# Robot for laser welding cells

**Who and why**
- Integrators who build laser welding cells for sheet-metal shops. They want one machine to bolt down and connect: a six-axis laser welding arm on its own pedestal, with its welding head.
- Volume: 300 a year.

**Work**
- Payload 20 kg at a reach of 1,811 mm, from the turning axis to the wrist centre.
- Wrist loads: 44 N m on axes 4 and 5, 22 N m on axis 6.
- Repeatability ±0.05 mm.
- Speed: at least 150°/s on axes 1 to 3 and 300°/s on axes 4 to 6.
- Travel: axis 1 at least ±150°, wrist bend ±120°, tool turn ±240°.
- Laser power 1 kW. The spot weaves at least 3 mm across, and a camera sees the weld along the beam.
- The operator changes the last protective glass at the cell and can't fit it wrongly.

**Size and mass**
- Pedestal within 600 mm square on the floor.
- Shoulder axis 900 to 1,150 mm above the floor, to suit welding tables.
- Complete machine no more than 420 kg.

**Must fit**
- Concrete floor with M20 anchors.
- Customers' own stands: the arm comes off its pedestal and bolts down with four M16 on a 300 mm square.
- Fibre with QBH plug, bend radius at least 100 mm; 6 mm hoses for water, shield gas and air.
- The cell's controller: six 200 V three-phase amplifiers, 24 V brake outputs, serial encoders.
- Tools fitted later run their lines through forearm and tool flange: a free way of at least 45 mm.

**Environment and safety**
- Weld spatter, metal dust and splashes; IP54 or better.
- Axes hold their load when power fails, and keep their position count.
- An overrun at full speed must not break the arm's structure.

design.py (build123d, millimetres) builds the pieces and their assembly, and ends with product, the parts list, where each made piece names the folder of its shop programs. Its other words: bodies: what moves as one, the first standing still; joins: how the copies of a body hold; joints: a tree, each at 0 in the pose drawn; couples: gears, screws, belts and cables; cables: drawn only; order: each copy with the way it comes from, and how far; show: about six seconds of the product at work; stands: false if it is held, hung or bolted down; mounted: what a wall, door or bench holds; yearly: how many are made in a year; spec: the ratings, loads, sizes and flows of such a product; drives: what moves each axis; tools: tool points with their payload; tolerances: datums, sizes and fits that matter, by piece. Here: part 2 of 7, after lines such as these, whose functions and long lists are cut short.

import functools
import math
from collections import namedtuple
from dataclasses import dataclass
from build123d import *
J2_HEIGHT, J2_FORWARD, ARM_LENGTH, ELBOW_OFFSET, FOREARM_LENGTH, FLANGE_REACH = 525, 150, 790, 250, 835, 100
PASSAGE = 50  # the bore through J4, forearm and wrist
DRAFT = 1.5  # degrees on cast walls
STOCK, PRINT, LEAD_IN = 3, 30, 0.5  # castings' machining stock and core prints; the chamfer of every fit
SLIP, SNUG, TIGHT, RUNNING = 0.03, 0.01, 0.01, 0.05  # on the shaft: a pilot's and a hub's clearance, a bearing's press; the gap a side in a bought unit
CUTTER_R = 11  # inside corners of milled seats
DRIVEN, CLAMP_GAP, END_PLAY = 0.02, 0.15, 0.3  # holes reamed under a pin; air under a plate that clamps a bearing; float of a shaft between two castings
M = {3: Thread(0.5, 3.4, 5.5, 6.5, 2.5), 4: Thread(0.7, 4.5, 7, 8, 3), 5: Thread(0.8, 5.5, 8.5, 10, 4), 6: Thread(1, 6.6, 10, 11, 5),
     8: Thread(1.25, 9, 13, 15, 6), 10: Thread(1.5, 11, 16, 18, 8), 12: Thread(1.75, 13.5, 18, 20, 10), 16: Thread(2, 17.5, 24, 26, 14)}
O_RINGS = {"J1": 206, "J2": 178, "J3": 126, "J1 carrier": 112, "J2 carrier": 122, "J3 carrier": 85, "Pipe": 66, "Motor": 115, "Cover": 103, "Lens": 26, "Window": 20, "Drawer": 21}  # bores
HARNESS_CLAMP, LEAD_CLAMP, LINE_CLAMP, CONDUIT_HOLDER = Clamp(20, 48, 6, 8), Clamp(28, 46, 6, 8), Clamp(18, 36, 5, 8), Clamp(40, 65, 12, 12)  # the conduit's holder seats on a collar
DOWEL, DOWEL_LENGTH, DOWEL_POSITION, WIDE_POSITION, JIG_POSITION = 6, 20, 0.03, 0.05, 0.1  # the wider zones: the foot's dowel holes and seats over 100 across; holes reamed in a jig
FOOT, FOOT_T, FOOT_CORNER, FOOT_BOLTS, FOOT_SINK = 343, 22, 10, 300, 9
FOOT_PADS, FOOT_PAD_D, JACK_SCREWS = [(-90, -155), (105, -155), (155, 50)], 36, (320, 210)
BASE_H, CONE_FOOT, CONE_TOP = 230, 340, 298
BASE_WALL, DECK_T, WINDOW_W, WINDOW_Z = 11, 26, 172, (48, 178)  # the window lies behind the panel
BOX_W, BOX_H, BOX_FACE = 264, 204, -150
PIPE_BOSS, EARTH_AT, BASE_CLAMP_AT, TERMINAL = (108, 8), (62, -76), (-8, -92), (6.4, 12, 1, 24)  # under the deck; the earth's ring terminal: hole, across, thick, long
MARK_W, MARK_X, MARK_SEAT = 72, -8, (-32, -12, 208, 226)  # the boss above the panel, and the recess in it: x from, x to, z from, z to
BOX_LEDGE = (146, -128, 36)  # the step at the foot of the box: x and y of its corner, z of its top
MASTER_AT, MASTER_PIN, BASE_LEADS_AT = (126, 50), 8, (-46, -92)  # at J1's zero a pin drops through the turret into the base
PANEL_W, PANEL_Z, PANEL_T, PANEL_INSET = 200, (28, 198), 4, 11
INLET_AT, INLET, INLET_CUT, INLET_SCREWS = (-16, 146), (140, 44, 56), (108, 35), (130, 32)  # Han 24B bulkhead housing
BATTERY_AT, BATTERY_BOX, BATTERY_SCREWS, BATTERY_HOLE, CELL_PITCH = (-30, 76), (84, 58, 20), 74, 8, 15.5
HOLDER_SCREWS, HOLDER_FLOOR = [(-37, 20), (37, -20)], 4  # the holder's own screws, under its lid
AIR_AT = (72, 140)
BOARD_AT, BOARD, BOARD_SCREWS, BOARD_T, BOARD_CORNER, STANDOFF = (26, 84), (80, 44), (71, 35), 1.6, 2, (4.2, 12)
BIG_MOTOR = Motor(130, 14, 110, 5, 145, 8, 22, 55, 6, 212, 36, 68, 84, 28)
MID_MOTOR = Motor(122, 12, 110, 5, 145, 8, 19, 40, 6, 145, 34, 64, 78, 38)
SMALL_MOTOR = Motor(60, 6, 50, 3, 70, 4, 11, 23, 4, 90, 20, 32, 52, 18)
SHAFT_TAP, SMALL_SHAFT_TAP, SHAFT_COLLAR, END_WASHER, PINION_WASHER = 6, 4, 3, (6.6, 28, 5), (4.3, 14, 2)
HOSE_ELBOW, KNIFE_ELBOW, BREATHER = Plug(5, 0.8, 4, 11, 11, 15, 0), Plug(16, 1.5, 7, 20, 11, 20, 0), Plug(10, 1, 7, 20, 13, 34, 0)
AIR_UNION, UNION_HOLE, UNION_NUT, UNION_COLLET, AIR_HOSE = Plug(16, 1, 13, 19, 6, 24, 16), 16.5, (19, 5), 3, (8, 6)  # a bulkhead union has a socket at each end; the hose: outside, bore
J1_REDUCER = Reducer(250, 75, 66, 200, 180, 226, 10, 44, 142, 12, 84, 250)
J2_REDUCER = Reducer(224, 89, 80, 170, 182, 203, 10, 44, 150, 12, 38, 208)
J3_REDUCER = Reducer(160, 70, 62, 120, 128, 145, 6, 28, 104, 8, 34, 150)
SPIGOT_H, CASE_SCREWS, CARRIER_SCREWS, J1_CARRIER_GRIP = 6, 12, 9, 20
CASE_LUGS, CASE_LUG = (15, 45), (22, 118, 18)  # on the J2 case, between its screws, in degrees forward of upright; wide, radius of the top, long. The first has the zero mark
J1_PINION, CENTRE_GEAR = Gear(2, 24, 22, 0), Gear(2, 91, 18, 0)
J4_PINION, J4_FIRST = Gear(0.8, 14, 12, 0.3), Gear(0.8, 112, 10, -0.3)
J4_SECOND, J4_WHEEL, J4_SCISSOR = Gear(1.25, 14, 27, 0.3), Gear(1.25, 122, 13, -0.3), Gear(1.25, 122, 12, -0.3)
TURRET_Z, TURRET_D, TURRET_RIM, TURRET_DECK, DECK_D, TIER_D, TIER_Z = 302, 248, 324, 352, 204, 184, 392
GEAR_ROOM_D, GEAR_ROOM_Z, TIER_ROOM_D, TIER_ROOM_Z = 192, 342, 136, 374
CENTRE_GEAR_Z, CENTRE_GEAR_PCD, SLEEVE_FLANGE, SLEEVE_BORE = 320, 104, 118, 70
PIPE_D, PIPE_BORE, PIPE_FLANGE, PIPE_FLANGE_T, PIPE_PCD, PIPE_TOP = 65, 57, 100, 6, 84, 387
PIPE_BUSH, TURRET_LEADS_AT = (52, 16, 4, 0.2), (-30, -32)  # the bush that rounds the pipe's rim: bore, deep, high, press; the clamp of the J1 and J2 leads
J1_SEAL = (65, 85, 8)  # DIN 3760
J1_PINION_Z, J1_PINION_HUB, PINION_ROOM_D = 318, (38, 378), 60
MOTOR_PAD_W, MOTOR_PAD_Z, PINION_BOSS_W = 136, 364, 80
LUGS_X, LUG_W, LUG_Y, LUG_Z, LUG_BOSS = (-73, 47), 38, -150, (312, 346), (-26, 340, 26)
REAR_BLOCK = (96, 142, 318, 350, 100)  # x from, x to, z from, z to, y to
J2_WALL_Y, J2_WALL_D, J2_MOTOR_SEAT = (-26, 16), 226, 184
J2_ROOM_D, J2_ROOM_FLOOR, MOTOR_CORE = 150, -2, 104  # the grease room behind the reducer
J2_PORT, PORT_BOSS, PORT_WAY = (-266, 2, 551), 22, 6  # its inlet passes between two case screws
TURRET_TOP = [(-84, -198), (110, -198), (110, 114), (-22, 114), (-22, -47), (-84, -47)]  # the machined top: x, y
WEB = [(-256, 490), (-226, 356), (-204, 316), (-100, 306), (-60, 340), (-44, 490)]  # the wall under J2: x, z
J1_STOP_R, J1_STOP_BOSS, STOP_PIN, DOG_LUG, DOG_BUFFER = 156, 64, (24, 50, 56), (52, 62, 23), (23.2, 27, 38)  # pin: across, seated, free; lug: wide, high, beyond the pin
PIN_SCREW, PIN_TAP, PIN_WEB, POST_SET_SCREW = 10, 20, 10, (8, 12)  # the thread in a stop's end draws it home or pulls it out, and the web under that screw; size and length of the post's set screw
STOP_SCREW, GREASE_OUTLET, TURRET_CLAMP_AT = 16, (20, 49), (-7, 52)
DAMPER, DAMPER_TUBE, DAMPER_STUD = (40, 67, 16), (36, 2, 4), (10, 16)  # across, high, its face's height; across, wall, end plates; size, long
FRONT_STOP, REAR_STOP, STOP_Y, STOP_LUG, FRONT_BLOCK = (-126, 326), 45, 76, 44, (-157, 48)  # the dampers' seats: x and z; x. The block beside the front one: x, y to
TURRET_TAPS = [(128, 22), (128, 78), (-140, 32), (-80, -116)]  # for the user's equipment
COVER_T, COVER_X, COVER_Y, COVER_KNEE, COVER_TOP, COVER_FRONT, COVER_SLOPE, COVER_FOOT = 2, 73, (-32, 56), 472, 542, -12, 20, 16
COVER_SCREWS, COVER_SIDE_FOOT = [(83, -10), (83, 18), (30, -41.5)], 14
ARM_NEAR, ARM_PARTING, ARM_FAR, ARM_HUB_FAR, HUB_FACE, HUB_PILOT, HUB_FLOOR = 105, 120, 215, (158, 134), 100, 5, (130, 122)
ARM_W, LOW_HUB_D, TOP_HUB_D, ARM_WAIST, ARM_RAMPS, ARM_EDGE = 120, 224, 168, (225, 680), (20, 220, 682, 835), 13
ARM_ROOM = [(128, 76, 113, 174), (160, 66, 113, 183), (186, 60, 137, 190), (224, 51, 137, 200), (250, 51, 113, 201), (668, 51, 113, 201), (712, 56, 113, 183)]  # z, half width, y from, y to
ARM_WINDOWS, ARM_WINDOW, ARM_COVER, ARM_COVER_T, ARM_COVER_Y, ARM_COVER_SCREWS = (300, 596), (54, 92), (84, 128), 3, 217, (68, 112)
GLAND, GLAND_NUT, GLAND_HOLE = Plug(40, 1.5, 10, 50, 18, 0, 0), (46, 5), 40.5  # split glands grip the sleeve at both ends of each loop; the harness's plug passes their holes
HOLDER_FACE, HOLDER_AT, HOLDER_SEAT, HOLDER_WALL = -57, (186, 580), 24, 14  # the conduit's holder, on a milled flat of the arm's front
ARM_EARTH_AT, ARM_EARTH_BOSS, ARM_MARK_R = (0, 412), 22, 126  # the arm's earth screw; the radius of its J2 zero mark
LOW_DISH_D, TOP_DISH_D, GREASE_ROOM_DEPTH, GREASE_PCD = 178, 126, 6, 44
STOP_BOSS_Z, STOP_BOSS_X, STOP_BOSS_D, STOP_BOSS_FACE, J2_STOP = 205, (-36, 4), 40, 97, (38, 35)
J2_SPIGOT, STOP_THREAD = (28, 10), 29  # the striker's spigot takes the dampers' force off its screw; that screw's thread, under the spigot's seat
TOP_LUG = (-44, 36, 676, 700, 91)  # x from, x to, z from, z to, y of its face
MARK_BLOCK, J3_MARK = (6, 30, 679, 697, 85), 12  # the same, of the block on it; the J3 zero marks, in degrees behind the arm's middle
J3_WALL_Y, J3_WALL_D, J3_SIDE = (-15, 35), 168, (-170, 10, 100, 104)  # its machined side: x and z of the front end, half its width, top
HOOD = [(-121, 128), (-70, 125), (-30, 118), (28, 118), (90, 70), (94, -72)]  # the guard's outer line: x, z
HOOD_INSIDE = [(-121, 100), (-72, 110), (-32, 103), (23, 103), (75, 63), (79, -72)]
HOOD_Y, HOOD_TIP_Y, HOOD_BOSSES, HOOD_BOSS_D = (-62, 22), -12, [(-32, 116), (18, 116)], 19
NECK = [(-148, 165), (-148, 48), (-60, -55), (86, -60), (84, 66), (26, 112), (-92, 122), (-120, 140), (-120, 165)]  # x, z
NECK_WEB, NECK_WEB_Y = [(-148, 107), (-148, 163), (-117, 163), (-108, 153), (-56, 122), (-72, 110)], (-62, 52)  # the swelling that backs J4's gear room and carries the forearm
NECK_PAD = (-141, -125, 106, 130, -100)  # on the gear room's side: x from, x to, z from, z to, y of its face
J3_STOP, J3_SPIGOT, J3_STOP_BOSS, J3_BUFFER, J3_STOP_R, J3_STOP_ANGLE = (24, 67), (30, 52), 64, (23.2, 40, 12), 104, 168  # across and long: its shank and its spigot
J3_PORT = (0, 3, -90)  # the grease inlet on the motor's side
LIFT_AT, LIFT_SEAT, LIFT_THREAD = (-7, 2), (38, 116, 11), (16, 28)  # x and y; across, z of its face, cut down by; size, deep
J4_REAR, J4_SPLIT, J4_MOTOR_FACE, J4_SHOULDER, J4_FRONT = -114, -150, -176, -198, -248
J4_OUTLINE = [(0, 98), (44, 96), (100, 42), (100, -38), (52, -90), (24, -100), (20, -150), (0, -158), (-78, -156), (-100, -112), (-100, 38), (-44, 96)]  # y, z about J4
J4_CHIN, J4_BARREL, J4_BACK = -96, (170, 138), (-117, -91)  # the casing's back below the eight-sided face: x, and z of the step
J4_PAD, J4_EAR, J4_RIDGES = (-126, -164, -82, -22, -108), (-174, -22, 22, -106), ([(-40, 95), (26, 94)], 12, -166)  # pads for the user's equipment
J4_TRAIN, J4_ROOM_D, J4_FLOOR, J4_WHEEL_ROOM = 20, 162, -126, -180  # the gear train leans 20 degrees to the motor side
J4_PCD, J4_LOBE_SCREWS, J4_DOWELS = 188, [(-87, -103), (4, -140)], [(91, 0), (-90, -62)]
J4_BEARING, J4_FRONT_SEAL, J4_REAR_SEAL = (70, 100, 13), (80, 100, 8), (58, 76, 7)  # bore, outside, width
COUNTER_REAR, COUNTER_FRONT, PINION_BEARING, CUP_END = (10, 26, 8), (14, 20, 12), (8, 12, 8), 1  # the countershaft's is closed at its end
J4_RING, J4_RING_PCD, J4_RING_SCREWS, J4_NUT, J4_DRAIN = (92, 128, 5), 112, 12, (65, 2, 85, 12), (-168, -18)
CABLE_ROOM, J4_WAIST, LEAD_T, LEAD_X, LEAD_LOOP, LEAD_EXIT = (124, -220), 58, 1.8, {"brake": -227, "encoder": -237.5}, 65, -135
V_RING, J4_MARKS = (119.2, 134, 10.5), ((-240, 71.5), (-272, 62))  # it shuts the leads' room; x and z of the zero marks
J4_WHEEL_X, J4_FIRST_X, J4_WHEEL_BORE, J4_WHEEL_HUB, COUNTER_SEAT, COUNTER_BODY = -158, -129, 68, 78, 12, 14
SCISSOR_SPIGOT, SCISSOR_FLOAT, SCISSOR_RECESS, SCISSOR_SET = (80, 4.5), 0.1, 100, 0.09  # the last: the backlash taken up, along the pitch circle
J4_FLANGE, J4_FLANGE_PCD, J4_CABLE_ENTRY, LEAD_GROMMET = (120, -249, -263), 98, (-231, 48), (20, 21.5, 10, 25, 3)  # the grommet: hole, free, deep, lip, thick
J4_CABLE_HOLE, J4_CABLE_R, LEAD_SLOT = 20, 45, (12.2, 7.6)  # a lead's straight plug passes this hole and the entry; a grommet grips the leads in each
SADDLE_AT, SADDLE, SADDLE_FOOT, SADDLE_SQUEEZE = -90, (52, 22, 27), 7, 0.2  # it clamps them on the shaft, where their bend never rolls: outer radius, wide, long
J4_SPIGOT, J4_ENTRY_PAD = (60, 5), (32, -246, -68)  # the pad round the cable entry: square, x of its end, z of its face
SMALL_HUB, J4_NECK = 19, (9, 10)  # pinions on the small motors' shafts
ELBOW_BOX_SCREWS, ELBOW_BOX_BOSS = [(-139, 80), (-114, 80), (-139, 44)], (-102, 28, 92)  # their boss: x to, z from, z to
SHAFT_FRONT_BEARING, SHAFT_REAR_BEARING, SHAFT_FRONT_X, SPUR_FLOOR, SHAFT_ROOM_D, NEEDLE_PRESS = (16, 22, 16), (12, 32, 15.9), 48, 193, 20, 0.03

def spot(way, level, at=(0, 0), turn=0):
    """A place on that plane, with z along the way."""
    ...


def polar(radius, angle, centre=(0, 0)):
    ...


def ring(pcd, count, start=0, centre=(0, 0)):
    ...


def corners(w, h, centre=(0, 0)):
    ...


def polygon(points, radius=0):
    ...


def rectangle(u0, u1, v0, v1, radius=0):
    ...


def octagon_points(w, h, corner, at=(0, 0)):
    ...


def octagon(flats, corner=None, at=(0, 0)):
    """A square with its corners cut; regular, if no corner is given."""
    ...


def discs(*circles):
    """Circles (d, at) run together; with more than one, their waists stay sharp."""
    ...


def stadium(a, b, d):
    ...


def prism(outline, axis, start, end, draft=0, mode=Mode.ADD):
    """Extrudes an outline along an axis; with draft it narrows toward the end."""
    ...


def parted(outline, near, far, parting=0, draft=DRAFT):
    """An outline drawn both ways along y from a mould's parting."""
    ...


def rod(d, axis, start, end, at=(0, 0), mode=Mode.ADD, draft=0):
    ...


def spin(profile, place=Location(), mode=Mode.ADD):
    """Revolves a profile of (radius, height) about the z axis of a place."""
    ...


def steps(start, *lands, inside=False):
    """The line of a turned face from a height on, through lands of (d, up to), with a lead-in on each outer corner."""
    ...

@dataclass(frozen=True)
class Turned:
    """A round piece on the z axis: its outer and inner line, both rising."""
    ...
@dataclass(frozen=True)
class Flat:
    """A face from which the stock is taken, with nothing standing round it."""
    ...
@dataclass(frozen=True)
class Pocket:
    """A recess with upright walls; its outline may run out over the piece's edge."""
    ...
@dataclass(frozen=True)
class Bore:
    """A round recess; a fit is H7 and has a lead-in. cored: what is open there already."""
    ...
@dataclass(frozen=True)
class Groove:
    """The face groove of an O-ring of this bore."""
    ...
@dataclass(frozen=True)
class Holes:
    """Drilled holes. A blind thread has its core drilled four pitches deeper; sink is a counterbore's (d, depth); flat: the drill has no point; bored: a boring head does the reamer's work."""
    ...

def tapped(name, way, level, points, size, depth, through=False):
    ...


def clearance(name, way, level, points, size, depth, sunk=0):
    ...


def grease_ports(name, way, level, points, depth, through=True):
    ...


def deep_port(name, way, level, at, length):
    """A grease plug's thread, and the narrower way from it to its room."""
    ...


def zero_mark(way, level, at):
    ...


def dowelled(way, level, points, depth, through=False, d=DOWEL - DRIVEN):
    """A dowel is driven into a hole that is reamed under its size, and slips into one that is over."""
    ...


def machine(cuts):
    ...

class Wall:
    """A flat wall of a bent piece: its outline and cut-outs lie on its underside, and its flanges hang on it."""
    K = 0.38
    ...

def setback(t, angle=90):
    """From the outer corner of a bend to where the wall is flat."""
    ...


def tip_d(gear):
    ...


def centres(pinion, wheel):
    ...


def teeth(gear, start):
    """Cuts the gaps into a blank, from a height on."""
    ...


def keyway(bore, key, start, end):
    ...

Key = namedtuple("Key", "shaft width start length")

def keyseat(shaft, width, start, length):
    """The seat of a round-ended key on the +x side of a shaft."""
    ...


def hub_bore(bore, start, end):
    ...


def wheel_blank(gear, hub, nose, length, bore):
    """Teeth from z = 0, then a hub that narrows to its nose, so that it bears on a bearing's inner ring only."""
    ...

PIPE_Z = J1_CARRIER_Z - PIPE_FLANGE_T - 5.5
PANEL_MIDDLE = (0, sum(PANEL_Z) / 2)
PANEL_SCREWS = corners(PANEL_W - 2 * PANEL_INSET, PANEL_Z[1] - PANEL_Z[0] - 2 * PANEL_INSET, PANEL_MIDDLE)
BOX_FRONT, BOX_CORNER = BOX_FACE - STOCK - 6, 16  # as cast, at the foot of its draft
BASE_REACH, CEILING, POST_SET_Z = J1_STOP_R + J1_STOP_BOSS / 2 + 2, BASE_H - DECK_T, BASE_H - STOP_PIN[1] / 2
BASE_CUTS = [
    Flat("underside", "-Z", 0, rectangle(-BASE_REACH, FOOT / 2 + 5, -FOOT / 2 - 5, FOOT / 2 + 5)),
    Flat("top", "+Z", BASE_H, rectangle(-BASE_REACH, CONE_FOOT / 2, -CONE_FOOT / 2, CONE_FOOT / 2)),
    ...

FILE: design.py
@functools.cache
def base_form():
    """The casting's outside with its stock. It draws upward from its underside."""
    with BuildPart() as part:
        spin([(0, FOOT_T - 1), (CONE_FOOT / 2, FOOT_T - 1), (CONE_TOP / 2, BASE_H + STOCK), (0, BASE_H + STOCK)])
        prism(rectangle(-FOOT, FOOT, BOX_FRONT, FOOT), "Z", 0, BASE_H + STOCK, DRAFT, Mode.INTERSECT)
        prism(rectangle(-BOX_W / 2, BOX_W / 2, BOX_FRONT, 0, BOX_CORNER), "Z", 0, BOX_H, DRAFT)
        prism(rectangle(-BOX_LEDGE[0], BOX_LEDGE[0], BOX_LEDGE[1], 0, 8), "Z", 0, BOX_LEDGE[2], DRAFT)
        prism(rectangle(MARK_X - MARK_W / 2, MARK_X + MARK_W / 2, BOX_FRONT, 0), "Z", 0, BASE_H + STOCK, DRAFT)
        rod(J1_STOP_BOSS, "Z", -STOCK, BASE_H + STOCK, (-J1_STOP_R, 0), draft=DRAFT)
        prism(octagon(FOOT, FOOT_CORNER), "Z", -STOCK, FOOT_T, DRAFT)
        for at in FOOT_PADS:
            rod(FOOT_PAD_D, "Z", -STOCK, FOOT_T + 2, at, draft=DRAFT)
    return part.part


@functools.cache
def base_core():
    """The room inside, with the cable way through the deck and the window behind the panel."""
    foot, top = CONE_FOOT / 2 - BASE_WALL - 6, CONE_TOP / 2 - BASE_WALL
    with BuildPart() as part:
        spin([(0, -PRINT), (foot, -PRINT), (foot, FOOT_T), (top, CEILING - 16), (top - 16, CEILING), (0, CEILING)])
        prism(rectangle(-FOOT, FOOT, BOX_FACE + 16, FOOT), "Z", -PRINT, CEILING, mode=Mode.INTERSECT)
        prism(rectangle(-BOX_W / 2 + BASE_WALL + 6, BOX_W / 2 - BASE_WALL - 6, BOX_FACE + 18, -40, 12), "Z", FOOT_T, BOX_H - BASE_WALL)
        rod(PIPE_BOSS[0], "Z", CEILING, CEILING - PIPE_BOSS[1], mode=Mode.SUBTRACT, draft=10)
        rod(PIPE_BORE, "Z", FOOT_T, BASE_H + PRINT)
        prism(rectangle(-WINDOW_W / 2, WINDOW_W / 2, *WINDOW_Z, 12), "Y", BOX_FACE + 30, BOX_FACE - PRINT)
    return part.part


def casting(form, cores, cuts):
    """What is left of a casting's outside when its cores are out and it is machined."""
    add(form)
    for core in cores:
        add(core, mode=Mode.SUBTRACT)
    machine(cuts)


def make_base():
    with BuildPart() as part:
        casting(base_form(), [base_core()], BASE_CUTS)
    return part.part


INLET_POINTS, BATTERY_POINTS, BOARD_POINTS = corners(*INLET_SCREWS, INLET_AT), [(BATTERY_AT[0] + x, BATTERY_AT[1] + z) for x, z in HOLDER_SCREWS], corners(*BOARD_SCREWS, BOARD_AT)
PANEL_OUTSIDE = BOX_FACE - PANEL_T
PANEL_CUTS = [tapped("connector and battery screws", "-Y", PANEL_OUTSIDE, INLET_POINTS + BATTERY_POINTS, 4, PANEL_T, True),
              Holes("stand-offs", "-Y", PANEL_OUTSIDE, BOARD_POINTS, STANDOFF[0], PANEL_T, True)]


def panel_wall():
    cuts = [polygon(corners(*INLET_CUT, INLET_AT), 3), discs((BATTERY_HOLE, BATTERY_AT)), discs((UNION_HOLE, AIR_AT)), *(discs((M[6].clear, at)) for at in PANEL_SCREWS)]
    return Wall(PANEL_T, octagon_points(PANEL_W, PANEL_Z[1] - PANEL_Z[0], 4, PANEL_MIDDLE), Plane.XZ.offset(-BOX_FACE).location, cuts=cuts)


def make_connector_panel():
    with BuildPart() as part:
        panel_wall().build()
        machine(PANEL_CUTS)
    return part.part


def make_battery_board():
    with BuildPart() as part:
        prism(polygon(corners(*BOARD), BOARD_CORNER), "Z", 0, BOARD_T)
        machine([Holes("screws", "+Z", BOARD_T, corners(*BOARD_SCREWS), 3.2, BOARD_T, True)])
    return part.part


PIPE = Turned(steps(PIPE_Z, (PIPE_FLANGE - SLIP, PIPE_Z + PIPE_FLANGE_T), (PIPE_D, PIPE_TOP)), steps(PIPE_Z, (PIPE_BORE, PIPE_TOP), inside=True))
PIPE_CUTS = [clearance("screws", "+Z", PIPE_Z + PIPE_FLANGE_T, ring(PIPE_PCD, 4, 45), 5, PIPE_FLANGE_T), Holes("ways to the drain", "+Z", PIPE_Z + PIPE_FLANGE_T, ring(PIPE_PCD, 4), M[5].clear, PIPE_FLANGE_T, True)]
STOP_PIN_LENGTH = STOP_PIN[1] + STOP_PIN[2]
STOP_PIN_BLANK, STOP_PIN_CUTS = Turned(steps(0, (STOP_PIN[0] - SLIP, STOP_PIN_LENGTH))), [tapped("end screw", "-Z", 0, [(0, 0)], PIN_SCREW, PIN_TAP)]
J2_STOP_BLANK = Turned(steps(-J2_SPIGOT[1], (J2_SPIGOT[0] - SLIP, 0), J2_STOP), steps(-J2_SPIGOT[1], (STOP_SCREW + 0.5, J2_STOP[1] - STOP_SCREW), (M[STOP_SCREW].head + 0.5, J2_STOP[1]), inside=True))
J3_STOP_BLANK = Turned([*steps(-J3_SPIGOT[1], (J3_SPIGOT[0] - SLIP, 0))[:-2], ((J3_SPIGOT[0] - SLIP) / 2, 0), (J3_STOP[0] / 2, J3_SPIGOT[0] - J3_STOP[0]), *steps(0, J3_STOP)[2:]])
J3_STOP_CUTS = [tapped("end screw", "-Z", -J3_SPIGOT[1], [(0, 0)], PIN_SCREW, PIN_TAP)]


def make_cable_pipe():
    with BuildPart() as part:
        spin(PIPE.profile)
        machine(PIPE_CUTS)
    return part.part


def make_stop_pin():
    with BuildPart() as part:
        spin(STOP_PIN_BLANK.profile)
        machine(STOP_PIN_CUTS)
    return part.part


def make_j2_stop():
    with BuildPart() as part:
        spin(J2_STOP_BLANK.profile)
    return part.part


def make_j3_stop():
    with BuildPart() as part:
        spin(J3_STOP_BLANK.profile)
        machine(J3_STOP_CUTS)
    return part.part


# ======== Turret ========

J2_AT = (-J2_FORWARD, J2_HEIGHT)
J1_MOTOR_AT = (0, -centres(J1_PINION, CENTRE_GEAR))
J1_CASE_POINTS = ring(J1_REDUCER.case_pcd, CASE_SCREWS, -90)[1:]  # the pinion's room takes the place of one
J2_CASE_POINTS, J3_CASE_POINTS = ring(J2_REDUCER.case_pcd, CASE_SCREWS), ring(J3_REDUCER.case_pcd, CASE_SCREWS)
MOTOR_PAD_EDGE, LUG_BOSS_Y = J1_MOTOR_AT[1] - MOTOR_PAD_W / 2, LUG_Y - 9


def moved(points, by):
    return [(u + by[0], v + by[1]) for u, v in points]


def motor_holes(name, way, level, motor, at, depth):
    return tapped(name, way, level, ring(motor.pcd, 4, 45, at), motor.screw, depth)


TURRET_CUTS = [
    Flat("seat of the J1 reducer", "-Z", TURRET_Z, rectangle(-TURRET_D / 2, TURRET_D / 2, -TURRET_D / 2, J1_STOP_R + DOG_LUG[2] + 3)),
    Bore("pilot of the J1 reducer", "-Z", TURRET_Z, J1_REDUCER.spigot, SPIGOT_H + 1, fit=True, cored=GEAR_ROOM_D),
    Bore("seat of the J1 seal", "-Z", TIER_ROOM_Z - 1, J1_SEAL[1], J1_SEAL[2] + 1, fit=True, cored=PIPE_D),
    Groove("J1 O-ring", "-Z", TURRET_Z, O_RINGS["J1"]),
    tapped("J1 case screws", "-Z", TURRET_Z, J1_CASE_POINTS, J1_REDUCER.case_screw, 18.5),
    Bore("J1 stop", "-Z", TURRET_Z, *STOP_PIN[:2], (0, J1_STOP_R), True),
    clearance("screw of the dog", "+Z", TURRET_Z + DOG_LUG[1] + 3, [(0, J1_STOP_R)], PIN_SCREW, DOG_LUG[1] + 3 - STOP_PIN[1], DOG_LUG[1] + 3 - STOP_PIN[1] - PIN_WEB),
    Holes("mastering hole", "+Z", REAR_BLOCK[3], [MASTER_AT], MASTER_PIN, REAR_BLOCK[3] - REAR_BLOCK[2], True, reamed=True),
    tapped("lead clamp", "+Z", TIER_Z + 2 * STOCK, [TURRET_LEADS_AT], LEAD_CLAMP.stud, LEAD_CLAMP.engaged + 2),
    *deep_port("J2 inlet", "-X", J2_PORT[0], J2_PORT[1:], J2_AT[0] - J2_PORT[0] - J2_ROOM_D / 2 + 9),
    Pocket("top", "+Z", TIER_Z + 2 * STOCK + 1, polygon(TURRET_TOP, CUTTER_R), 2 * STOCK + 1),
    Bore("pilot of the J1 motor", "+Z", TIER_Z, BIG_MOTOR.pilot, BIG_MOTOR.pilot_h + 1, J1_MOTOR_AT, True, PINION_ROOM_D),
    motor_holes("J1 motor screws", "+Z", TIER_Z, BIG_MOTOR, J1_MOTOR_AT, 13),
    Groove("J1 motor O-ring", "+Z", TIER_Z, O_RINGS["Motor"], J1_MOTOR_AT),
    tapped("cover screws", "+Z", TIER_Z, COVER_SCREWS, 5, 10),
    tapped("harness clamp", "+Z", TIER_Z, [TURRET_CLAMP_AT], HARNESS_CLAMP.stud, HARNESS_CLAMP.engaged + 2),
    grease_ports("grease outlet", "+Z", TIER_Z, [GREASE_OUTLET], TIER_Z - TIER_ROOM_Z),
    *deep_port("grease inlet", "-Y", LUG_BOSS_Y, LUG_BOSS[:2], J1_MOTOR_AT[1] - LUG_BOSS_Y),
    tapped("rear stop", "+Z", TIER_Z, [(REAR_STOP, STOP_Y)], DAMPER_STUD[0], DAMPER_STUD[1] + 3),
    Bore("seat of the J2 motor", "-Y", J2_WALL_Y[0] - STOCK - 1, J2_MOTOR_SEAT, STOCK + 1, J2_AT, cored=MOTOR_CORE),
    Groove("J2 motor O-ring", "-Y", J2_WALL_Y[0], O_RINGS["Motor"], J2_AT),
    motor_holes("J2 motor screws", "-Y", J2_WALL_Y[0], BIG_MOTOR, J2_AT, 13),
    Bore("seat of the J2 reducer", "+Y", J2_WALL_Y[1] + STOCK + 1, J2_WALL_D + 4, STOCK + 1, J2_AT, cored=J2_ROOM_D),
    Bore("pilot of the J2 reducer", "+Y", J2_WALL_Y[1], J2_REDUCER.spigot, SPIGOT_H + 1, J2_AT, True, J2_ROOM_D),
    Bore("pilot of the J2 motor", "+Y", J2_ROOM_FLOOR, BIG_MOTOR.pilot, J2_ROOM_FLOOR - J2_WALL_Y[0] + 0.5, J2_AT, True, MOTOR_CORE),
    Groove("J2 O-ring", "+Y", J2_WALL_Y[1], O_RINGS["J2"], J2_AT),
    tapped("J2 case screws", "+Y", J2_WALL_Y[1], moved(J2_CASE_POINTS, J2_AT), J2_REDUCER.case_screw, 18.5),
    Pocket("seat of the front stop", "+Y", STOP_Y + 20, rectangle(FRONT_STOP[0] - 26, FRONT_STOP[0], FRONT_STOP[1] - 36, FRONT_STOP[1] + 36, CUTTER_R), DAMPER[0] + 1),
    tapped("front stop", "-X", FRONT_STOP[0], [(STOP_Y, FRONT_STOP[1])], DAMPER_STUD[0], DAMPER_STUD[1] + 3),
    tapped("side equipment holes", "-Y", LUG_Y, [(x, sum(LUG_Z) / 2 - 3) for x in LUGS_X], 12, 23),
    tapped("equipment holes", "+Z", REAR_BLOCK[3], TURRET_TAPS, 10, REAR_BLOCK[3] - TURRET_Z, True),
]


@functools.cache
def turret_form():
    """The casting's outside with its stock. It parts at y = 0."""
    low, top, stop_x, stop_z = TURRET_Z - 2 * STOCK, TIER_Z + 2 * STOCK, *FRONT_STOP
    with BuildPart() as part:
        parted(rectangle(-TURRET_D, TURRET_D, low, top), -TURRET_D, TURRET_D, draft=1)
        spin([(0, low - 1), (TURRET_D / 2, low - 1), (TURRET_D / 2, TURRET_RIM), (DECK_D / 2, TURRET_DECK), (TIER_D / 2 - 4, TURRET_DECK + 2), (TIER_D / 2 - 4, TURRET_DECK + 12),
              (TIER_D / 2, TURRET_DECK + 16), (TIER_D / 2, top + 1), (0, top + 1)], mode=Mode.INTERSECT)
        parted(discs((J2_WALL_D, J2_AT)), J2_WALL_Y[0] - STOCK, J2_WALL_Y[1] + STOCK)
        parted(polygon(WEB, 14), J2_WALL_Y[0] - 1, J2_WALL_Y[1] - 2)
        prism(rectangle(-MOTOR_PAD_W / 2 - 2, MOTOR_PAD_W / 2 + 2, MOTOR_PAD_Z - 1, top + 0.5, 5), "Y", 0, MOTOR_PAD_EDGE, 1)
        prism(rectangle(-PINION_BOSS_W / 2, PINION_BOSS_W / 2, TURRET_Z + 2, MOTOR_PAD_Z + 14, 10), "Y", 0, LUG_Y - 4, 1)
        for x in LUGS_X:
            prism(rectangle(x - LUG_W / 2 - 2, x + LUG_W / 2 + 2, LUG_Z[0] - 2, LUG_Z[1] + 2, 9), "Y", 0, LUG_Y, 1)
        rod(LUG_BOSS[2], "Y", -TIER_D / 2, LUG_BOSS_Y, LUG_BOSS[:2], draft=DRAFT)
        prism(rectangle(*REAR_BLOCK[:4], 5), "Y", 0, REAR_BLOCK[4], 1)
        prism(rectangle(*REAR_BLOCK[:4], 5), "Y", 0, -6, 1)
        prism(rectangle(40, REAR_BLOCK[0] + 10, REAR_BLOCK[2] + 2, REAR_BLOCK[3] - 2), "Y", 0, REAR_BLOCK[4] - 4, 1)
        prism(rectangle(-DOG_LUG[0] / 2, DOG_LUG[0] / 2, low + 0.2, TURRET_Z + DOG_LUG[1] + 3, 4), "Y", 0, J1_STOP_R + DOG_LUG[2], 1)
        parted(rectangle(J2_PORT[0], J2_PORT[0] + 26, J2_PORT[2] - PORT_BOSS / 2, J2_PORT[2] + PORT_BOSS / 2, 4), J2_PORT[1] - PORT_BOSS / 2, J2_PORT[1] + PORT_BOSS / 2)
        prism(rectangle(REAR_STOP - STOP_LUG / 2, REAR_STOP + STOP_LUG / 2, TURRET_RIM, top + 0.5, 3), "Y", 0, STOP_Y + 18, 1)
        prism(rectangle(stop_x - STOCK - 1, stop_x + 2 * STOP_LUG, stop_z - STOP_LUG / 2, stop_z + STOP_LUG / 2, 5), "Y", 0, STOP_Y + 18, 1)
        prism(rectangle(FRONT_BLOCK[0], stop_x + 10, stop_z - STOP_LUG / 2 + 0.5, stop_z + STOP_LUG / 2 - 0.5, 5), "Y", 0, FRONT_BLOCK[1], 1)
    return part.part


@functools.cache
def turret_cores():
    """The gear room with the pinion's, and the room behind the J2 reducer."""
    with BuildPart() as gears:
        spin([(0, TURRET_Z - PRINT), (GEAR_ROOM_D / 2, TURRET_Z - PRINT), (GEAR_ROOM_D / 2, GEAR_ROOM_Z), (TIER_ROOM_D / 2, GEAR_ROOM_Z + 4), (TIER_ROOM_D / 2, TIER_ROOM_Z - 8),
              (TIER_ROOM_D / 2 - 8, TIER_ROOM_Z), (PIPE_D / 2 + 3, TIER_ROOM_Z), (PIPE_D / 2 + 3, TIER_Z + PRINT), (0, TIER_Z + PRINT)])
        rod(PINION_ROOM_D, "Z", J1_PINION_Z - 4, TIER_Z + PRINT, J1_MOTOR_AT)
    with BuildPart() as shoulder:
        rod(MOTOR_CORE, "Y", J2_WALL_Y[0] - PRINT, 0, J2_AT)
        rod(J2_ROOM_D, "Y", J2_ROOM_FLOOR, J2_WALL_Y[1] + PRINT, J2_AT)
    return [gears.part, shoulder.part]


def make_turret():
    with BuildPart() as part:
        casting(turret_form(), turret_cores(), TURRET_CUTS)
    return part.part


def cable_cover_walls():
    """The rear wall with its slope and roof, and the side wall, each with a foot. The outside is the underside."""
    back, knee, brow = setback(COVER_T), setback(COVER_T, COVER_SLOPE), setback(COVER_T, 90 - COVER_SLOPE)
    width, high, rise = COVER_Y[1] - COVER_Y[0] - back, COVER_KNEE - TIER_Z, COVER_TOP - COVER_KNEE
    run, low, gap = rise * math.tan(math.radians(COVER_SLOPE)), back, 2 * COVER_T + 1
    slope, roof, deep = math.hypot(rise, run) - knee - brow, COVER_X - run - COVER_FRONT - brow, COVER_X - COVER_FRONT - back
    strip = lambda w, h: [(0, 0), (w, 0), (w, h), (0, h)]
    place = Plane((COVER_X, COVER_Y[1], TIER_Z), x_dir=(0, -1, 0), z_dir=(-1, 0, 0)).location
    rear = Wall(COVER_T, [(0, low), (width, low), (width, high - knee), (0, high - knee)], place)
    holes = [discs((M[5].clear, (width - gap - COVER_Y[1] + y, x - COVER_X - COVER_T))) for x, y in COVER_SCREWS[:2]]
    rear.flange((0, low), (width - gap, low), -90, strip(width - gap, COVER_FOOT), holes)
    rear.flange((width - 1, high - knee), (0, high - knee), COVER_SLOPE, strip(width - 1, slope)).flange((width - 1, slope), (0, slope), 90 - COVER_SLOPE, strip(width - 1, roof))
    side = high - knee - low - 2 * gap
    wall = rear.flange((width, low + gap), (width, high - knee - gap), 90, [(0, 0), (side, 0), (side, gap), (side + gap, gap), (side + gap, deep), (-rise - gap, deep), (-rise - gap, run), (-gap, 3), (0, 3)])
    x, y = COVER_SCREWS[2]
    wall.flange((side + gap, gap), (side + gap, deep), -90, strip(deep - gap, COVER_SIDE_FOOT), [discs((M[5].clear, (x - COVER_FRONT, COVER_Y[0] - COVER_T - y)))])
    return rear


def make_cable_cover():
    with BuildPart() as part:
        cable_cover_walls().build()
    return part.part


CENTRE_GEAR_BLANK = Turned([(tip_d(CENTRE_GEAR) / 2, 0), (tip_d(CENTRE_GEAR) / 2, CENTRE_GEAR.width)], hub_bore(J1_REDUCER.bore, 0, CENTRE_GEAR.width))
CENTRE_GEAR_CUTS = [clearance("screws", "+Z", CENTRE_GEAR.width, ring(CENTRE_GEAR_PCD, 6), 6, CENTRE_GEAR.width, 7)]
J1_PINION_H, J1_SHAFT_END = J1_PINION_HUB[1] - J1_PINION_Z, TIER_Z - BIG_MOTOR.shaft_h - J1_PINION_Z
J1_PINION_BLANK = wheel_blank(J1_PINION, J1_PINION_HUB[0], J1_PINION_HUB[0] - 2, J1_PINION_H, steps(0, (END_WASHER[1] + 2, J1_SHAFT_END), (BIG_MOTOR.shaft, J1_PINION_H), inside=True))


def make_centre_gear():
    with BuildPart() as part:
        spin(CENTRE_GEAR_BLANK.profile)
        machine(CENTRE_GEAR_CUTS)
        teeth(CENTRE_GEAR, 0)
    return part.part


def make_j1_pinion():
    with BuildPart() as part:
        spin(J1_PINION_BLANK.profile)
        keyway(BIG_MOTOR.shaft, BIG_MOTOR.key, 0, J1_PINION_H)
        teeth(J1_PINION, 0)
    return part.part


# ======== Lower arm, about J2 ========

J3_AT = (0, ARM_LENGTH)
HUBS = [("J2", (0, 0), LOW_HUB_D, LOW_DISH_D, HUB_FLOOR[0], J2_REDUCER), ("J3", J3_AT, TOP_HUB_D, TOP_DISH_D, HUB_FLOOR[1], J3_REDUCER)]
GREASE_FLOOR = HUB_FACE + HUB_PILOT + GREASE_ROOM_DEPTH


def grease_room(reducer):
    """The recess in a hub that lies over the reducer's first gear stage."""
    return reducer.carrier_pcd - 3 * reducer.carrier_screw

ARM_CUTS = [
    *(cut for name, at, hub, _, floor, reducer in HUBS for cut in (
        Bore(f"{name} hub", "-Y", HUB_FACE - STOCK - 1, hub, STOCK + 1, at, cored=grease_room(reducer)),
        Bore(f"pilot of the {name} carrier", "-Y", HUB_FACE, reducer.carrier, HUB_PILOT, at, True, grease_room(reducer)),
        Groove(f"{name} O-ring", "-Y", HUB_FACE + HUB_PILOT, O_RINGS[f"{name} carrier"], at),
        grease_ports(f"{name} grease ports", "+Y", floor + STOCK, ring(GREASE_PCD, 2, 0, at), floor + STOCK - GREASE_FLOOR),
        clearance(f"{name} carrier screws", "+Y", floor + STOCK, ring(reducer.carrier_pcd, CARRIER_SCREWS, 90, at), reducer.carrier_screw, floor + STOCK - HUB_FACE - HUB_PILOT, STOCK))),
    Pocket("stop boss", "-Y", STOP_BOSS_FACE - STOCK - 1, stadium(*((x, STOP_BOSS_Z) for x in STOP_BOSS_X), STOP_BOSS_D + 6), STOCK + 1),
    *(Bore("seat of the striker", "-Y", STOP_BOSS_FACE, J2_SPIGOT[0], J2_SPIGOT[1] + 0.5, (x, STOP_BOSS_Z), True) for x in STOP_BOSS_X),
    tapped("stop screw", "-Y", STOP_BOSS_FACE + J2_SPIGOT[1] + 0.5, [(x, STOP_BOSS_Z) for x in STOP_BOSS_X], STOP_SCREW, STOP_THREAD + 0.5, True),
    *(Pocket("cover pad", "+Y", ARM_COVER_Y + STOCK, polygon(corners(ARM_COVER[0] + 10, ARM_COVER[1] + 10, (0, z)), CUTTER_R), STOCK) for z in ARM_WINDOWS),
    tapped("cover screws", "+Y", ARM_COVER_Y, [at for z in ARM_WINDOWS for at in corners(*ARM_COVER_SCREWS, (0, z))], 5, ARM_COVER_Y - ARM_ROOM[4][3] + 1, True),
    Pocket("flat for the conduit holder", "+Y", ARM_FAR + 1, rectangle(HOLDER_FACE - 28, HOLDER_FACE, HOLDER_AT[1] - HOLDER_SEAT, HOLDER_AT[1] + HOLDER_SEAT, CUTTER_R), ARM_FAR + 1 - HOLDER_AT[0] + HOLDER_SEAT / 2),
    tapped("conduit holder", "-X", HOLDER_FACE, [HOLDER_AT], CONDUIT_HOLDER.stud, HOLDER_WALL, True),
    Bore("earth pad", "+Y", ARM_COVER_Y + STOCK, ARM_EARTH_BOSS + 6, STOCK, ARM_EARTH_AT),
    tapped("earth screw", "+Y", ARM_COVER_Y, [ARM_EARTH_AT], 6, ARM_COVER_Y - ARM_ROOM[4][3] + 1, True),
    zero_mark("-Y", ARM_NEAR, polar(ARM_MARK_R, 90 + CASE_LUGS[0])), zero_mark("-Y", MARK_BLOCK[4], polar(J3_STOP_R - 2, J3_MARK - 90, J3_AT)),
]


def tangent(point, centre, r, side):
    """Where a line from a point touches a circle."""
    reach = math.dist(point, centre)
    return polar(r, math.degrees(math.atan2(point[1] - centre[1], point[0] - centre[0]) + side * math.acos(r / reach)), centre)


def arm_outline():
    low, top = (ARM_W / 2, ARM_WAIST[0]), (ARM_W / 2, ARM_WAIST[1])
    foot, head = tangent(low, (0, 0), LOW_HUB_D / 2, -1), tangent(top, J3_AT, TOP_HUB_D / 2, 1)
    flip = lambda p: (-p[0], p[1])
    with BuildSketch(mode=Mode.PRIVATE) as sketch:
        with BuildLine():
            Polyline(foot, low, top, head)
            ThreePointArc(head, (0, ARM_LENGTH + TOP_HUB_D / 2), flip(head))
            Polyline(flip(head), flip(top), flip(low), flip(foot))
            ThreePointArc(flip(foot), (0, -LOW_HUB_D / 2), foot)
        make_face()
        fillet(sketch.vertices().filter_by(lambda v: abs(abs(v.X) - ARM_W / 2) < 1e-6), 150)
    return sketch.sketch


@functools.cache
def arm_form():
    """The casting's outside with its stock. It parts along its length, near the inner face."""
    ends, (low, top) = (-LOW_HUB_D, ARM_LENGTH + TOP_HUB_D), ARM_HUB_FAR
    with BuildSketch(mode=Mode.PRIVATE) as side:
        with BuildLine():
            Polyline((0, ends[0]), (low, ends[0]), *zip((low, ARM_FAR, ARM_FAR, top), ARM_RAMPS), (top, ends[1]), (0, ends[1]), close=True)
        make_face()
        fillet(side.vertices().filter_by(lambda v: ends[0] < v.Y < ends[1]), 80)
    with BuildPart() as part:
        parted(arm_outline(), ARM_NEAR, ARM_FAR + 5, ARM_PARTING, 1)
        prism(side.sketch, "X", -LOW_HUB_D, LOW_HUB_D, mode=Mode.INTERSECT)
        walls = [face for face in part.faces() if abs(face.normal_at().Y) < 0.1]
        fillet([e for face in walls for e in face.edges() if e.bounding_box().min.Y > ARM_PARTING + 1 or e.bounding_box().max.Y < ARM_PARTING - 1], ARM_EDGE)
        for _, at, hub, dish, floor, reducer in HUBS:
            rod(hub - 5, "Y", ARM_PARTING - 1, HUB_FACE - STOCK, at, draft=DRAFT)
            rod(grease_room(reducer), "Y", HUB_FACE - STOCK, GREASE_FLOOR, at, Mode.SUBTRACT, 10)
            rod(dish, "Y", floor + STOCK, ARM_FAR, at, Mode.SUBTRACT, -2 * DRAFT)
        prism(stadium(*((x, STOP_BOSS_Z) for x in STOP_BOSS_X), STOP_BOSS_D + 4), "Y", ARM_NEAR + 14, STOP_BOSS_FACE - STOCK, 5)
        prism(rectangle(*TOP_LUG[:4], 9), "Y", ARM_NEAR + 6, TOP_LUG[4], 8)
        prism(rectangle(*MARK_BLOCK[:4], 4), "Y", TOP_LUG[4] + 8, MARK_BLOCK[4], 5)
        rod(ARM_EARTH_BOSS, "Y", ARM_FAR - 2, ARM_COVER_Y + STOCK, ARM_EARTH_AT, draft=5)
        for z in ARM_WINDOWS:
            prism(polygon(corners(ARM_COVER[0] + 3, ARM_COVER[1] + 3, (0, z)), 8), "Y", ARM_FAR - 2, ARM_COVER_Y + STOCK, 5)
    return part.part


@functools.cache
def arm_core():
    """The harness's way, held by prints in the two windows. The boss of the conduit's holder runs into the far wall, which feeds it."""
    with BuildPart() as part:
        loft([Plane.XY.offset(z) * rectangle(-half, half, near, far, 9) for z, half, near, far in ARM_ROOM], ruled=True)
        prism(stadium(HOLDER_AT, (ARM_FAR, HOLDER_AT[1]), HOLDER_SEAT + 4), "X", HOLDER_FACE, HOLDER_FACE + HOLDER_WALL, 10, Mode.SUBTRACT)
        for z in ARM_WINDOWS:
            prism(polygon(corners(*ARM_WINDOW, (0, z)), 14), "Y", ARM_FAR - 20, ARM_FAR + PRINT)
    return part.part


def make_lower_arm():
    with BuildPart() as part:
        casting(arm_form(), [arm_core()], ARM_CUTS)
    return part.part


def make_arm_cover():
    with BuildPart() as part:
        prism(polygon(corners(*ARM_COVER), 7), "Z", 0, ARM_COVER_T)
        prism(discs((GLAND_HOLE, (0, 0)), *((M[5].clear, at) for at in corners(*ARM_COVER_SCREWS))), "Z", 0, ARM_COVER_T, mode=Mode.SUBTRACT)
    return part.part


# ======== Elbow casing, about J3, and J4 housing, about J4 ========

COUNTER_AT = polar(centres(J4_SECOND, J4_WHEEL), -90 - J4_TRAIN)
J4_MOTOR_AT = polar(centres(J4_PINION, J4_FIRST), -90 - J4_TRAIN, COUNTER_AT)
J4_RIM_SCREWS = [at for at in ring(J4_PCD, 8, 22.5) if math.dist(at, COUNTER_AT) > tip_d(J4_FIRST) / 2]
J4_AT = (0, ELBOW_OFFSET)
J4_BEARING_END, J4_RING_FLOOR, J4_RING_POINTS = J4_WHEEL_ROOM - J4_BEARING[2], J4_WHEEL_ROOM - CLAMP_GAP, ring(J4_RING_PCD, J4_RING_SCREWS)
J4_SEAL_X, J3_STOP_AT = CABLE_ROOM[1] + 1 + J4_FRONT_SEAL[2], polar(J3_STOP_R, J3_STOP_ANGLE)
J3_BOSS_END = J3_WALL_Y[1] - J3_SPIGOT[1] - PIN_WEB - 2
ELBOW_CUTS = [
    Pocket("J3 side", "+Y", J3_WALL_Y[1] + STOCK + 1, polygon([J3_SIDE[:2], (-J3_SIDE[2], -J3_SIDE[2]), (J3_SIDE[2], -J3_SIDE[2]), J3_SIDE[2:], (J3_SIDE[0], J3_SIDE[3])], CUTTER_R), STOCK + 1),
    Bore("pilot of the J3 reducer", "+Y", J3_WALL_Y[1], J3_REDUCER.spigot, SPIGOT_H + 1, fit=True, cored=MOTOR_CORE),
    Bore("pilot of the J3 motor", "+Y", J3_WALL_Y[1] - SPIGOT_H - 1, MID_MOTOR.pilot, J3_WALL_Y[1] - J3_WALL_Y[0] - SPIGOT_H - 0.5, fit=True, cored=MOTOR_CORE),
    Groove("J3 O-ring", "+Y", J3_WALL_Y[1], O_RINGS["J3"]),
    tapped("J3 case screws", "+Y", J3_WALL_Y[1], J3_CASE_POINTS, J3_REDUCER.case_screw, 14),
    tapped("box screws", "+Y", J3_WALL_Y[1], ELBOW_BOX_SCREWS, 5, 11),
    Bore("J3 stop", "+Y", J3_WALL_Y[1], *J3_SPIGOT, J3_STOP_AT, True),
    clearance("screw of the J3 stop", "-Y", J3_BOSS_END, [J3_STOP_AT], PIN_SCREW, PIN_WEB + 2, 2),
    *deep_port("J3 inlet", "-Z", J3_PORT[2], J3_PORT[:2], -J3_PORT[2] - MOTOR_CORE / 2),
    Pocket("seat of the J3 motor", "-Y", J3_WALL_Y[0] - STOCK - 1, polygon(corners(MID_MOTOR.flange + 6, MID_MOTOR.flange + 6), CUTTER_R), STOCK + 1),
    Groove("J3 motor O-ring", "-Y", J3_WALL_Y[0], O_RINGS["Motor"]),
    motor_holes("J3 motor screws", "-Y", J3_WALL_Y[0], MID_MOTOR, (0, 0), 15),
    tapped("equipment holes", "-Y", HOOD_Y[0] - 3, HOOD_BOSSES, 8, 14),
    Bore("seat of the hoist ring", "+Z", LIFT_SEAT[1] + LIFT_SEAT[2], LIFT_SEAT[0], LIFT_SEAT[2], LIFT_AT),
    tapped("hoist ring", "+Z", LIFT_SEAT[1], [LIFT_AT], *LIFT_THREAD),
    Flat("joint face", "-X", J4_SPLIT, rectangle(-115, 105, 30, ELBOW_OFFSET + 110)),
    Bore("seat of the countershaft's bearing", "-X", J4_FLOOR, COUNTER_REAR[1], COUNTER_REAR[2] + END_PLAY, *moved([COUNTER_AT], J4_AT), True),
    Bore("relief of its inner ring", "-X", J4_FLOOR + COUNTER_REAR[2] + END_PLAY, COUNTER_REAR[1] - 4, 0.5, *moved([COUNTER_AT], J4_AT)),
    Holes("seat of the pinion's bearing", "-X", J4_FLOOR, moved([J4_MOTOR_AT], J4_AT), PINION_BEARING[1] - NEEDLE_PRESS, PINION_BEARING[2], reamed=True, flat=True),
    Holes("room of the pinion's screw", "-X", J4_FLOOR, moved([J4_MOTOR_AT], J4_AT), PINION_BEARING[0] + 1, PINION_BEARING[2] + SMALL_SHAFT_TAP + 2, flat=True),
    tapped("housing screws", "-X", J4_SPLIT, moved(J4_RIM_SCREWS + J4_LOBE_SCREWS, J4_AT), 6, 16),
    dowelled("-X", J4_SPLIT, moved(J4_DOWELS, J4_AT), DOWEL_LENGTH / 2 + 1, d=DOWEL + SLIP),
    Pocket("rear face", "+X", J4_REAR + 2 * STOCK, rectangle(-118, 118, ELBOW_OFFSET + J4_BACK[1] - 4, ELBOW_OFFSET + 120, CUTTER_R), 2 * STOCK),
    Bore("seat of the rear seal", "+X", J4_REAR, J4_REAR_SEAL[1], J4_REAR_SEAL[2] + 2, J4_AT, True, J4_REAR_SEAL[0]),
]


def hood_outline():
    return polygon(HOOD + HOOD_INSIDE[::-1], 3)


@functools.cache
def elbow_form():
    """The casting's outside with its stock. It parts at y = 0."""
    front, rear, step, top = J4_SPLIT - STOCK - 2, J4_REAR + STOCK + 2, ELBOW_OFFSET + J4_BACK[1], ELBOW_OFFSET + 120
    with BuildPart() as part:
        prism(polygon(moved(J4_OUTLINE, J4_AT)), "X", front, rear)
        prism(rectangle(J4_PAD[0], front, ELBOW_OFFSET + J4_PAD[2], ELBOW_OFFSET + J4_PAD[3]), "Y", -96, J4_PAD[4], 2)
        for at in moved(J4_RIDGES[0], J4_AT):
            rod(J4_RIDGES[1], "X", front, rear, at)
        with BuildPart(mode=Mode.INTERSECT):
            parted(polygon([(front, 0), (J4_BACK[0], 0), (J4_BACK[0], step), (rear, step), (rear, top), (front, top)]), -120, 120, draft=1)
        prism(hood_outline(), "Y", 0, HOOD_Y[0], 1)
        prism(polygon([(HOOD_Y[0], HOOD[4][1]), (HOOD_TIP_Y, HOOD[5][1] - 1), (HOOD_Y[0] - 9, HOOD[5][1] - 1)]), "X", 0, 120, mode=Mode.SUBTRACT)
        prism(hood_outline(), "Y", 0, HOOD_Y[1], 1)
        for at in HOOD_BOSSES:
            parted(discs((HOOD_BOSS_D + 2, at)), HOOD_Y[0] - 3, HOOD_Y[1] - 2, draft=1)
        parted(polygon(NECK, 6), J3_WALL_Y[0] - STOCK, HOOD_Y[1] - 4)
        parted(polygon(NECK_WEB, 4), *NECK_WEB_Y)
        prism(rectangle(*NECK_PAD[:4], 4), "Y", -70, NECK_PAD[4], 2)
        parted(stadium(J3_STOP_AT, polar(J3_WALL_D / 2 + 14, J3_STOP_ANGLE), J3_STOP_BOSS), J3_BOSS_END, J3_WALL_Y[1] + STOCK)
        parted(rectangle(-PORT_BOSS / 2, PORT_BOSS / 2, J3_PORT[2], J3_PORT[2] + 20, 4), J3_PORT[1] - PORT_BOSS / 2, J3_PORT[1] + PORT_BOSS / 2)
        parted(discs((J3_WALL_D, (0, 0))), J3_WALL_Y[0] - STOCK + 0.5, J3_WALL_Y[1] + STOCK)
        prism(rectangle(J4_SPLIT + 3, *ELBOW_BOX_BOSS, 8), "Y", 0, J3_WALL_Y[1] + STOCK, DRAFT)
    return part.part


@functools.cache
def elbow_cores():
    """The room of J4's first gear stage, and J3's bore."""
    room = discs((J4_ROOM_D, J4_AT), (tip_d(J4_FIRST) + 8, *moved([COUNTER_AT], J4_AT)), (28, *moved([J4_MOTOR_AT], J4_AT)))
    with BuildPart() as gears:
        prism(room, "X", J4_FLOOR, J4_SPLIT - PRINT)
        rod(J4_REAR_SEAL[0] + 6, "X", J4_FLOOR, J4_REAR + PRINT, J4_AT)
    with BuildPart() as elbow:
        rod(MOTOR_CORE, "Y", J3_WALL_Y[0] - PRINT, J3_WALL_Y[1] + PRINT)
    return [gears.part, elbow.part]


def make_elbow_casing():
    with BuildPart() as part:
        casting(elbow_form(), elbow_cores(), ELBOW_CUTS)
    return part.part


J4_HOUSING_CUTS = [
    Flat("joint face", "+X", J4_SPLIT, rectangle(-115, 105, -162, 106)),
    Bore("floor of the wheel's room", "+X", J4_WHEEL_ROOM + STOCK + 1, J4_ROOM_D - 4, STOCK + 1 + CLAMP_GAP, cored=J4_RING[0] - 6),
    Bore("seat of the main bearing", "+X", J4_RING_FLOOR, J4_BEARING[1], J4_BEARING[2] - CLAMP_GAP, fit=True, cored=J4_RING[0]),
    Bore("room of the second pinion", "+X", J4_SPLIT, COUNTER_FRONT[1] + 4, J4_SPLIT - J4_WHEEL_ROOM, COUNTER_AT),
    Bore("seat of the countershaft's bearing", "+X", J4_WHEEL_ROOM, COUNTER_FRONT[1] - NEEDLE_PRESS, COUNTER_FRONT[2], COUNTER_AT, True),
    tapped("ring screws", "+X", J4_RING_FLOOR, J4_RING_POINTS, 5, 13),
    dowelled("+X", J4_SPLIT, J4_DOWELS, DOWEL_LENGTH / 2),
    Flat("front", "-X", J4_FRONT, rectangle(-72, 72, -72, 72)),
    Bore("room of the wrist leads", "-X", J4_FRONT, CABLE_ROOM[0], CABLE_ROOM[1] - J4_FRONT, cored=J4_RING[0]),
    Bore("seat of the front seal", "-X", CABLE_ROOM[1], J4_FRONT_SEAL[1], J4_FRONT_SEAL[2] + 1, fit=True, cored=J4_RING[0]),
    Pocket("seat of the motor", "-X", J4_SHOULDER - 1, rectangle(-118, 40, -174, J4_CHIN, CUTTER_R), J4_MOTOR_FACE - J4_SHOULDER + 1),
    Bore("pilot of the motor", "-X", J4_MOTOR_FACE, SMALL_MOTOR.pilot, SMALL_MOTOR.pilot_h + 0.5, J4_MOTOR_AT, True),
    Holes("way of the pinion", "-X", J4_MOTOR_FACE, [J4_MOTOR_AT], SMALL_HUB + 4, J4_SPLIT - J4_MOTOR_FACE, True),
    motor_holes("motor screws", "-X", J4_MOTOR_FACE, SMALL_MOTOR, J4_MOTOR_AT, 8),
    clearance("rim screws", "-X", J4_SHOULDER, J4_RIM_SCREWS, 6, J4_SPLIT - J4_SHOULDER, 7),
    clearance("lobe screws", "-X", J4_MOTOR_FACE, J4_LOBE_SCREWS, 6, J4_SPLIT - J4_MOTOR_FACE),
    tapped("equipment hole", "-Y", J4_EAR[3], [J4_EAR[:2]], 6, 10),
    Holes("breather", "-Y", J4_EAR[3], [(J4_EAR[0], J4_EAR[2])], BREATHER.thread, 9, pitch=1),
    Holes("way of the breather", "-Y", J4_EAR[3], [(J4_EAR[0], J4_EAR[2])], 4, -J4_EAR[3] - J4_ROOM_D / 2 + 6, True),
    Holes("cable entry", "-Z", J4_ENTRY_PAD[2], [J4_CABLE_ENTRY], LEAD_GROMMET[0], -J4_ENTRY_PAD[2] - 18, True),
    grease_ports("drain", "+Y", J4_OUTLINE[2][0], [J4_DRAIN], J4_OUTLINE[2][0] - J4_ROOM_D / 2 + 4),
    zero_mark("+Z", J4_MARKS[0][1], (J4_MARKS[0][0], 0)),
]


@functools.cache
def j4_housing_form():
    """The casting's outside with its stock. It draws forward from its joint face."""
    back, outline = J4_SPLIT + STOCK, polygon(J4_OUTLINE)
    with BuildPart() as part:
        prism(outline, "X", back, J4_SHOULDER, 1)
        prism(rectangle(-120, 120, J4_CHIN - STOCK, -170), "X", J4_MOTOR_FACE - STOCK, J4_SHOULDER, -DRAFT, Mode.SUBTRACT)
        spin([(0, 0), (J4_BARREL[0] / 2, 0), (J4_BARREL[0] / 2 - 5, 5), (J4_BARREL[1] / 2, J4_SHOULDER - J4_FRONT + STOCK), (0, J4_SHOULDER - J4_FRONT + STOCK)], spot("-X", J4_SHOULDER))
        prism(rectangle(J4_PAD[4], -96, *J4_PAD[2:4]), "X", back, J4_PAD[1], 1)
        prism(polygon(corners(J4_ENTRY_PAD[0], J4_ENTRY_PAD[0], (J4_CABLE_ENTRY[1], J4_ENTRY_PAD[2] + J4_ENTRY_PAD[0] / 2)), 3), "X", J4_SHOULDER, J4_ENTRY_PAD[1], 1)
        prism(stadium(J4_EAR[:2], (J4_EAR[0], J4_EAR[2]), 22), "Y", -96, J4_EAR[3])
        for at in J4_RIDGES[0]:
            rod(J4_RIDGES[1], "X", back, J4_RIDGES[2], at, draft=1)
    return part.part


@functools.cache
def j4_housing_core():
    """The wheel's room, the bearing's bore and the room of the wrist leads."""
    with BuildPart() as part:
        rod(J4_ROOM_D, "X", J4_SPLIT + PRINT, J4_WHEEL_ROOM + STOCK)
        rod(J4_RING[0], "X", J4_SPLIT, J4_FRONT)
        rod(CABLE_ROOM[0] - 4 * STOCK, "X", CABLE_ROOM[1] - STOCK, J4_FRONT - PRINT)
    return part.part


def make_j4_housing():
    with BuildPart() as part:
        casting(j4_housing_form(), [j4_housing_core()], J4_HOUSING_CUTS)
    return part.part


def make_bearing_ring():
    with BuildPart() as part:
        rod(J4_RING[1], "Z", 0, J4_RING[2])
        prism(discs((J4_RING[0], (0, 0)), *((M[5].clear, at) for at in J4_RING_POINTS)), "Z", 0, J4_RING[2], mode=Mode.SUBTRACT)
    return part.part


# The J4 shaft and its gears lie along z, which is the forearm's -x.
J4_FLANGE_POINTS, J4_CABLE_WAY = ring(J4_FLANGE_PCD, 8, 22.5), polar(J4_CABLE_R, LEAD_EXIT)
J4_NUT_FACE, SCISSOR_Z = -J4_WHEEL_X - SCISSOR_SPIGOT[1], -J4_WHEEL_X - J4_SCISSOR.width
J4_TAIL, J4_THREAD, J4_KEY = -J4_REAR + 2, (J4_NUT_FACE - J4_NUT[3] - 2, J4_NUT_FACE - 3), Key(J4_WHEEL_BORE, 8, J4_NUT_FACE + 4, 22)  # the shaft's thin wall takes no larger key
J4_SHAFT = Turned(steps(J4_TAIL, (J4_REAR_SEAL[0], J4_THREAD[0]), (J4_NUT[0], J4_NUT_FACE + 0.5), (J4_WHEEL_BORE - SNUG, -J4_WHEEL_ROOM + 0.5), (J4_BEARING[0] + TIGHT, -J4_BEARING_END),
                        (J4_FRONT_SEAL[0], -J4_FLANGE[1]), (J4_FLANGE[0], -J4_FLANGE[2]), (J4_SPIGOT[0] - SLIP, J4_SPIGOT[1] - J4_FLANGE[2])),
                  steps(J4_TAIL, (PASSAGE, J4_SPIGOT[1] - J4_FLANGE[2]), inside=True))
J4_RELIEF = (J4_NUT[0] - 3, J4_THREAD[1], J4_NUT_FACE + 0.5)
J4_WAIST_GROOVE = (J4_WAIST, 1 - CABLE_ROOM[1], -J4_FLANGE[1])
SADDLE_SCREW_AT = polar(J4_CABLE_R, -SADDLE_AT)
J4_SHAFT_CUTS = [clearance("flange screws", "-Z", -J4_FLANGE[1], J4_FLANGE_POINTS, 6, J4_FLANGE[1] - J4_FLANGE[2], 6.5),
                 tapped("saddle screw", "+Z", -J4_FLANGE[2], [SADDLE_SCREW_AT], 4, J4_FLANGE[1] - J4_FLANGE[2], True),
                 Holes("cable way", "+Z", -J4_FLANGE[2], [polar(J4_CABLE_R, -LEAD_EXIT)], J4_CABLE_HOLE, J4_FLANGE[1] - J4_FLANGE[2], True),
                 keyseat(*J4_KEY)]
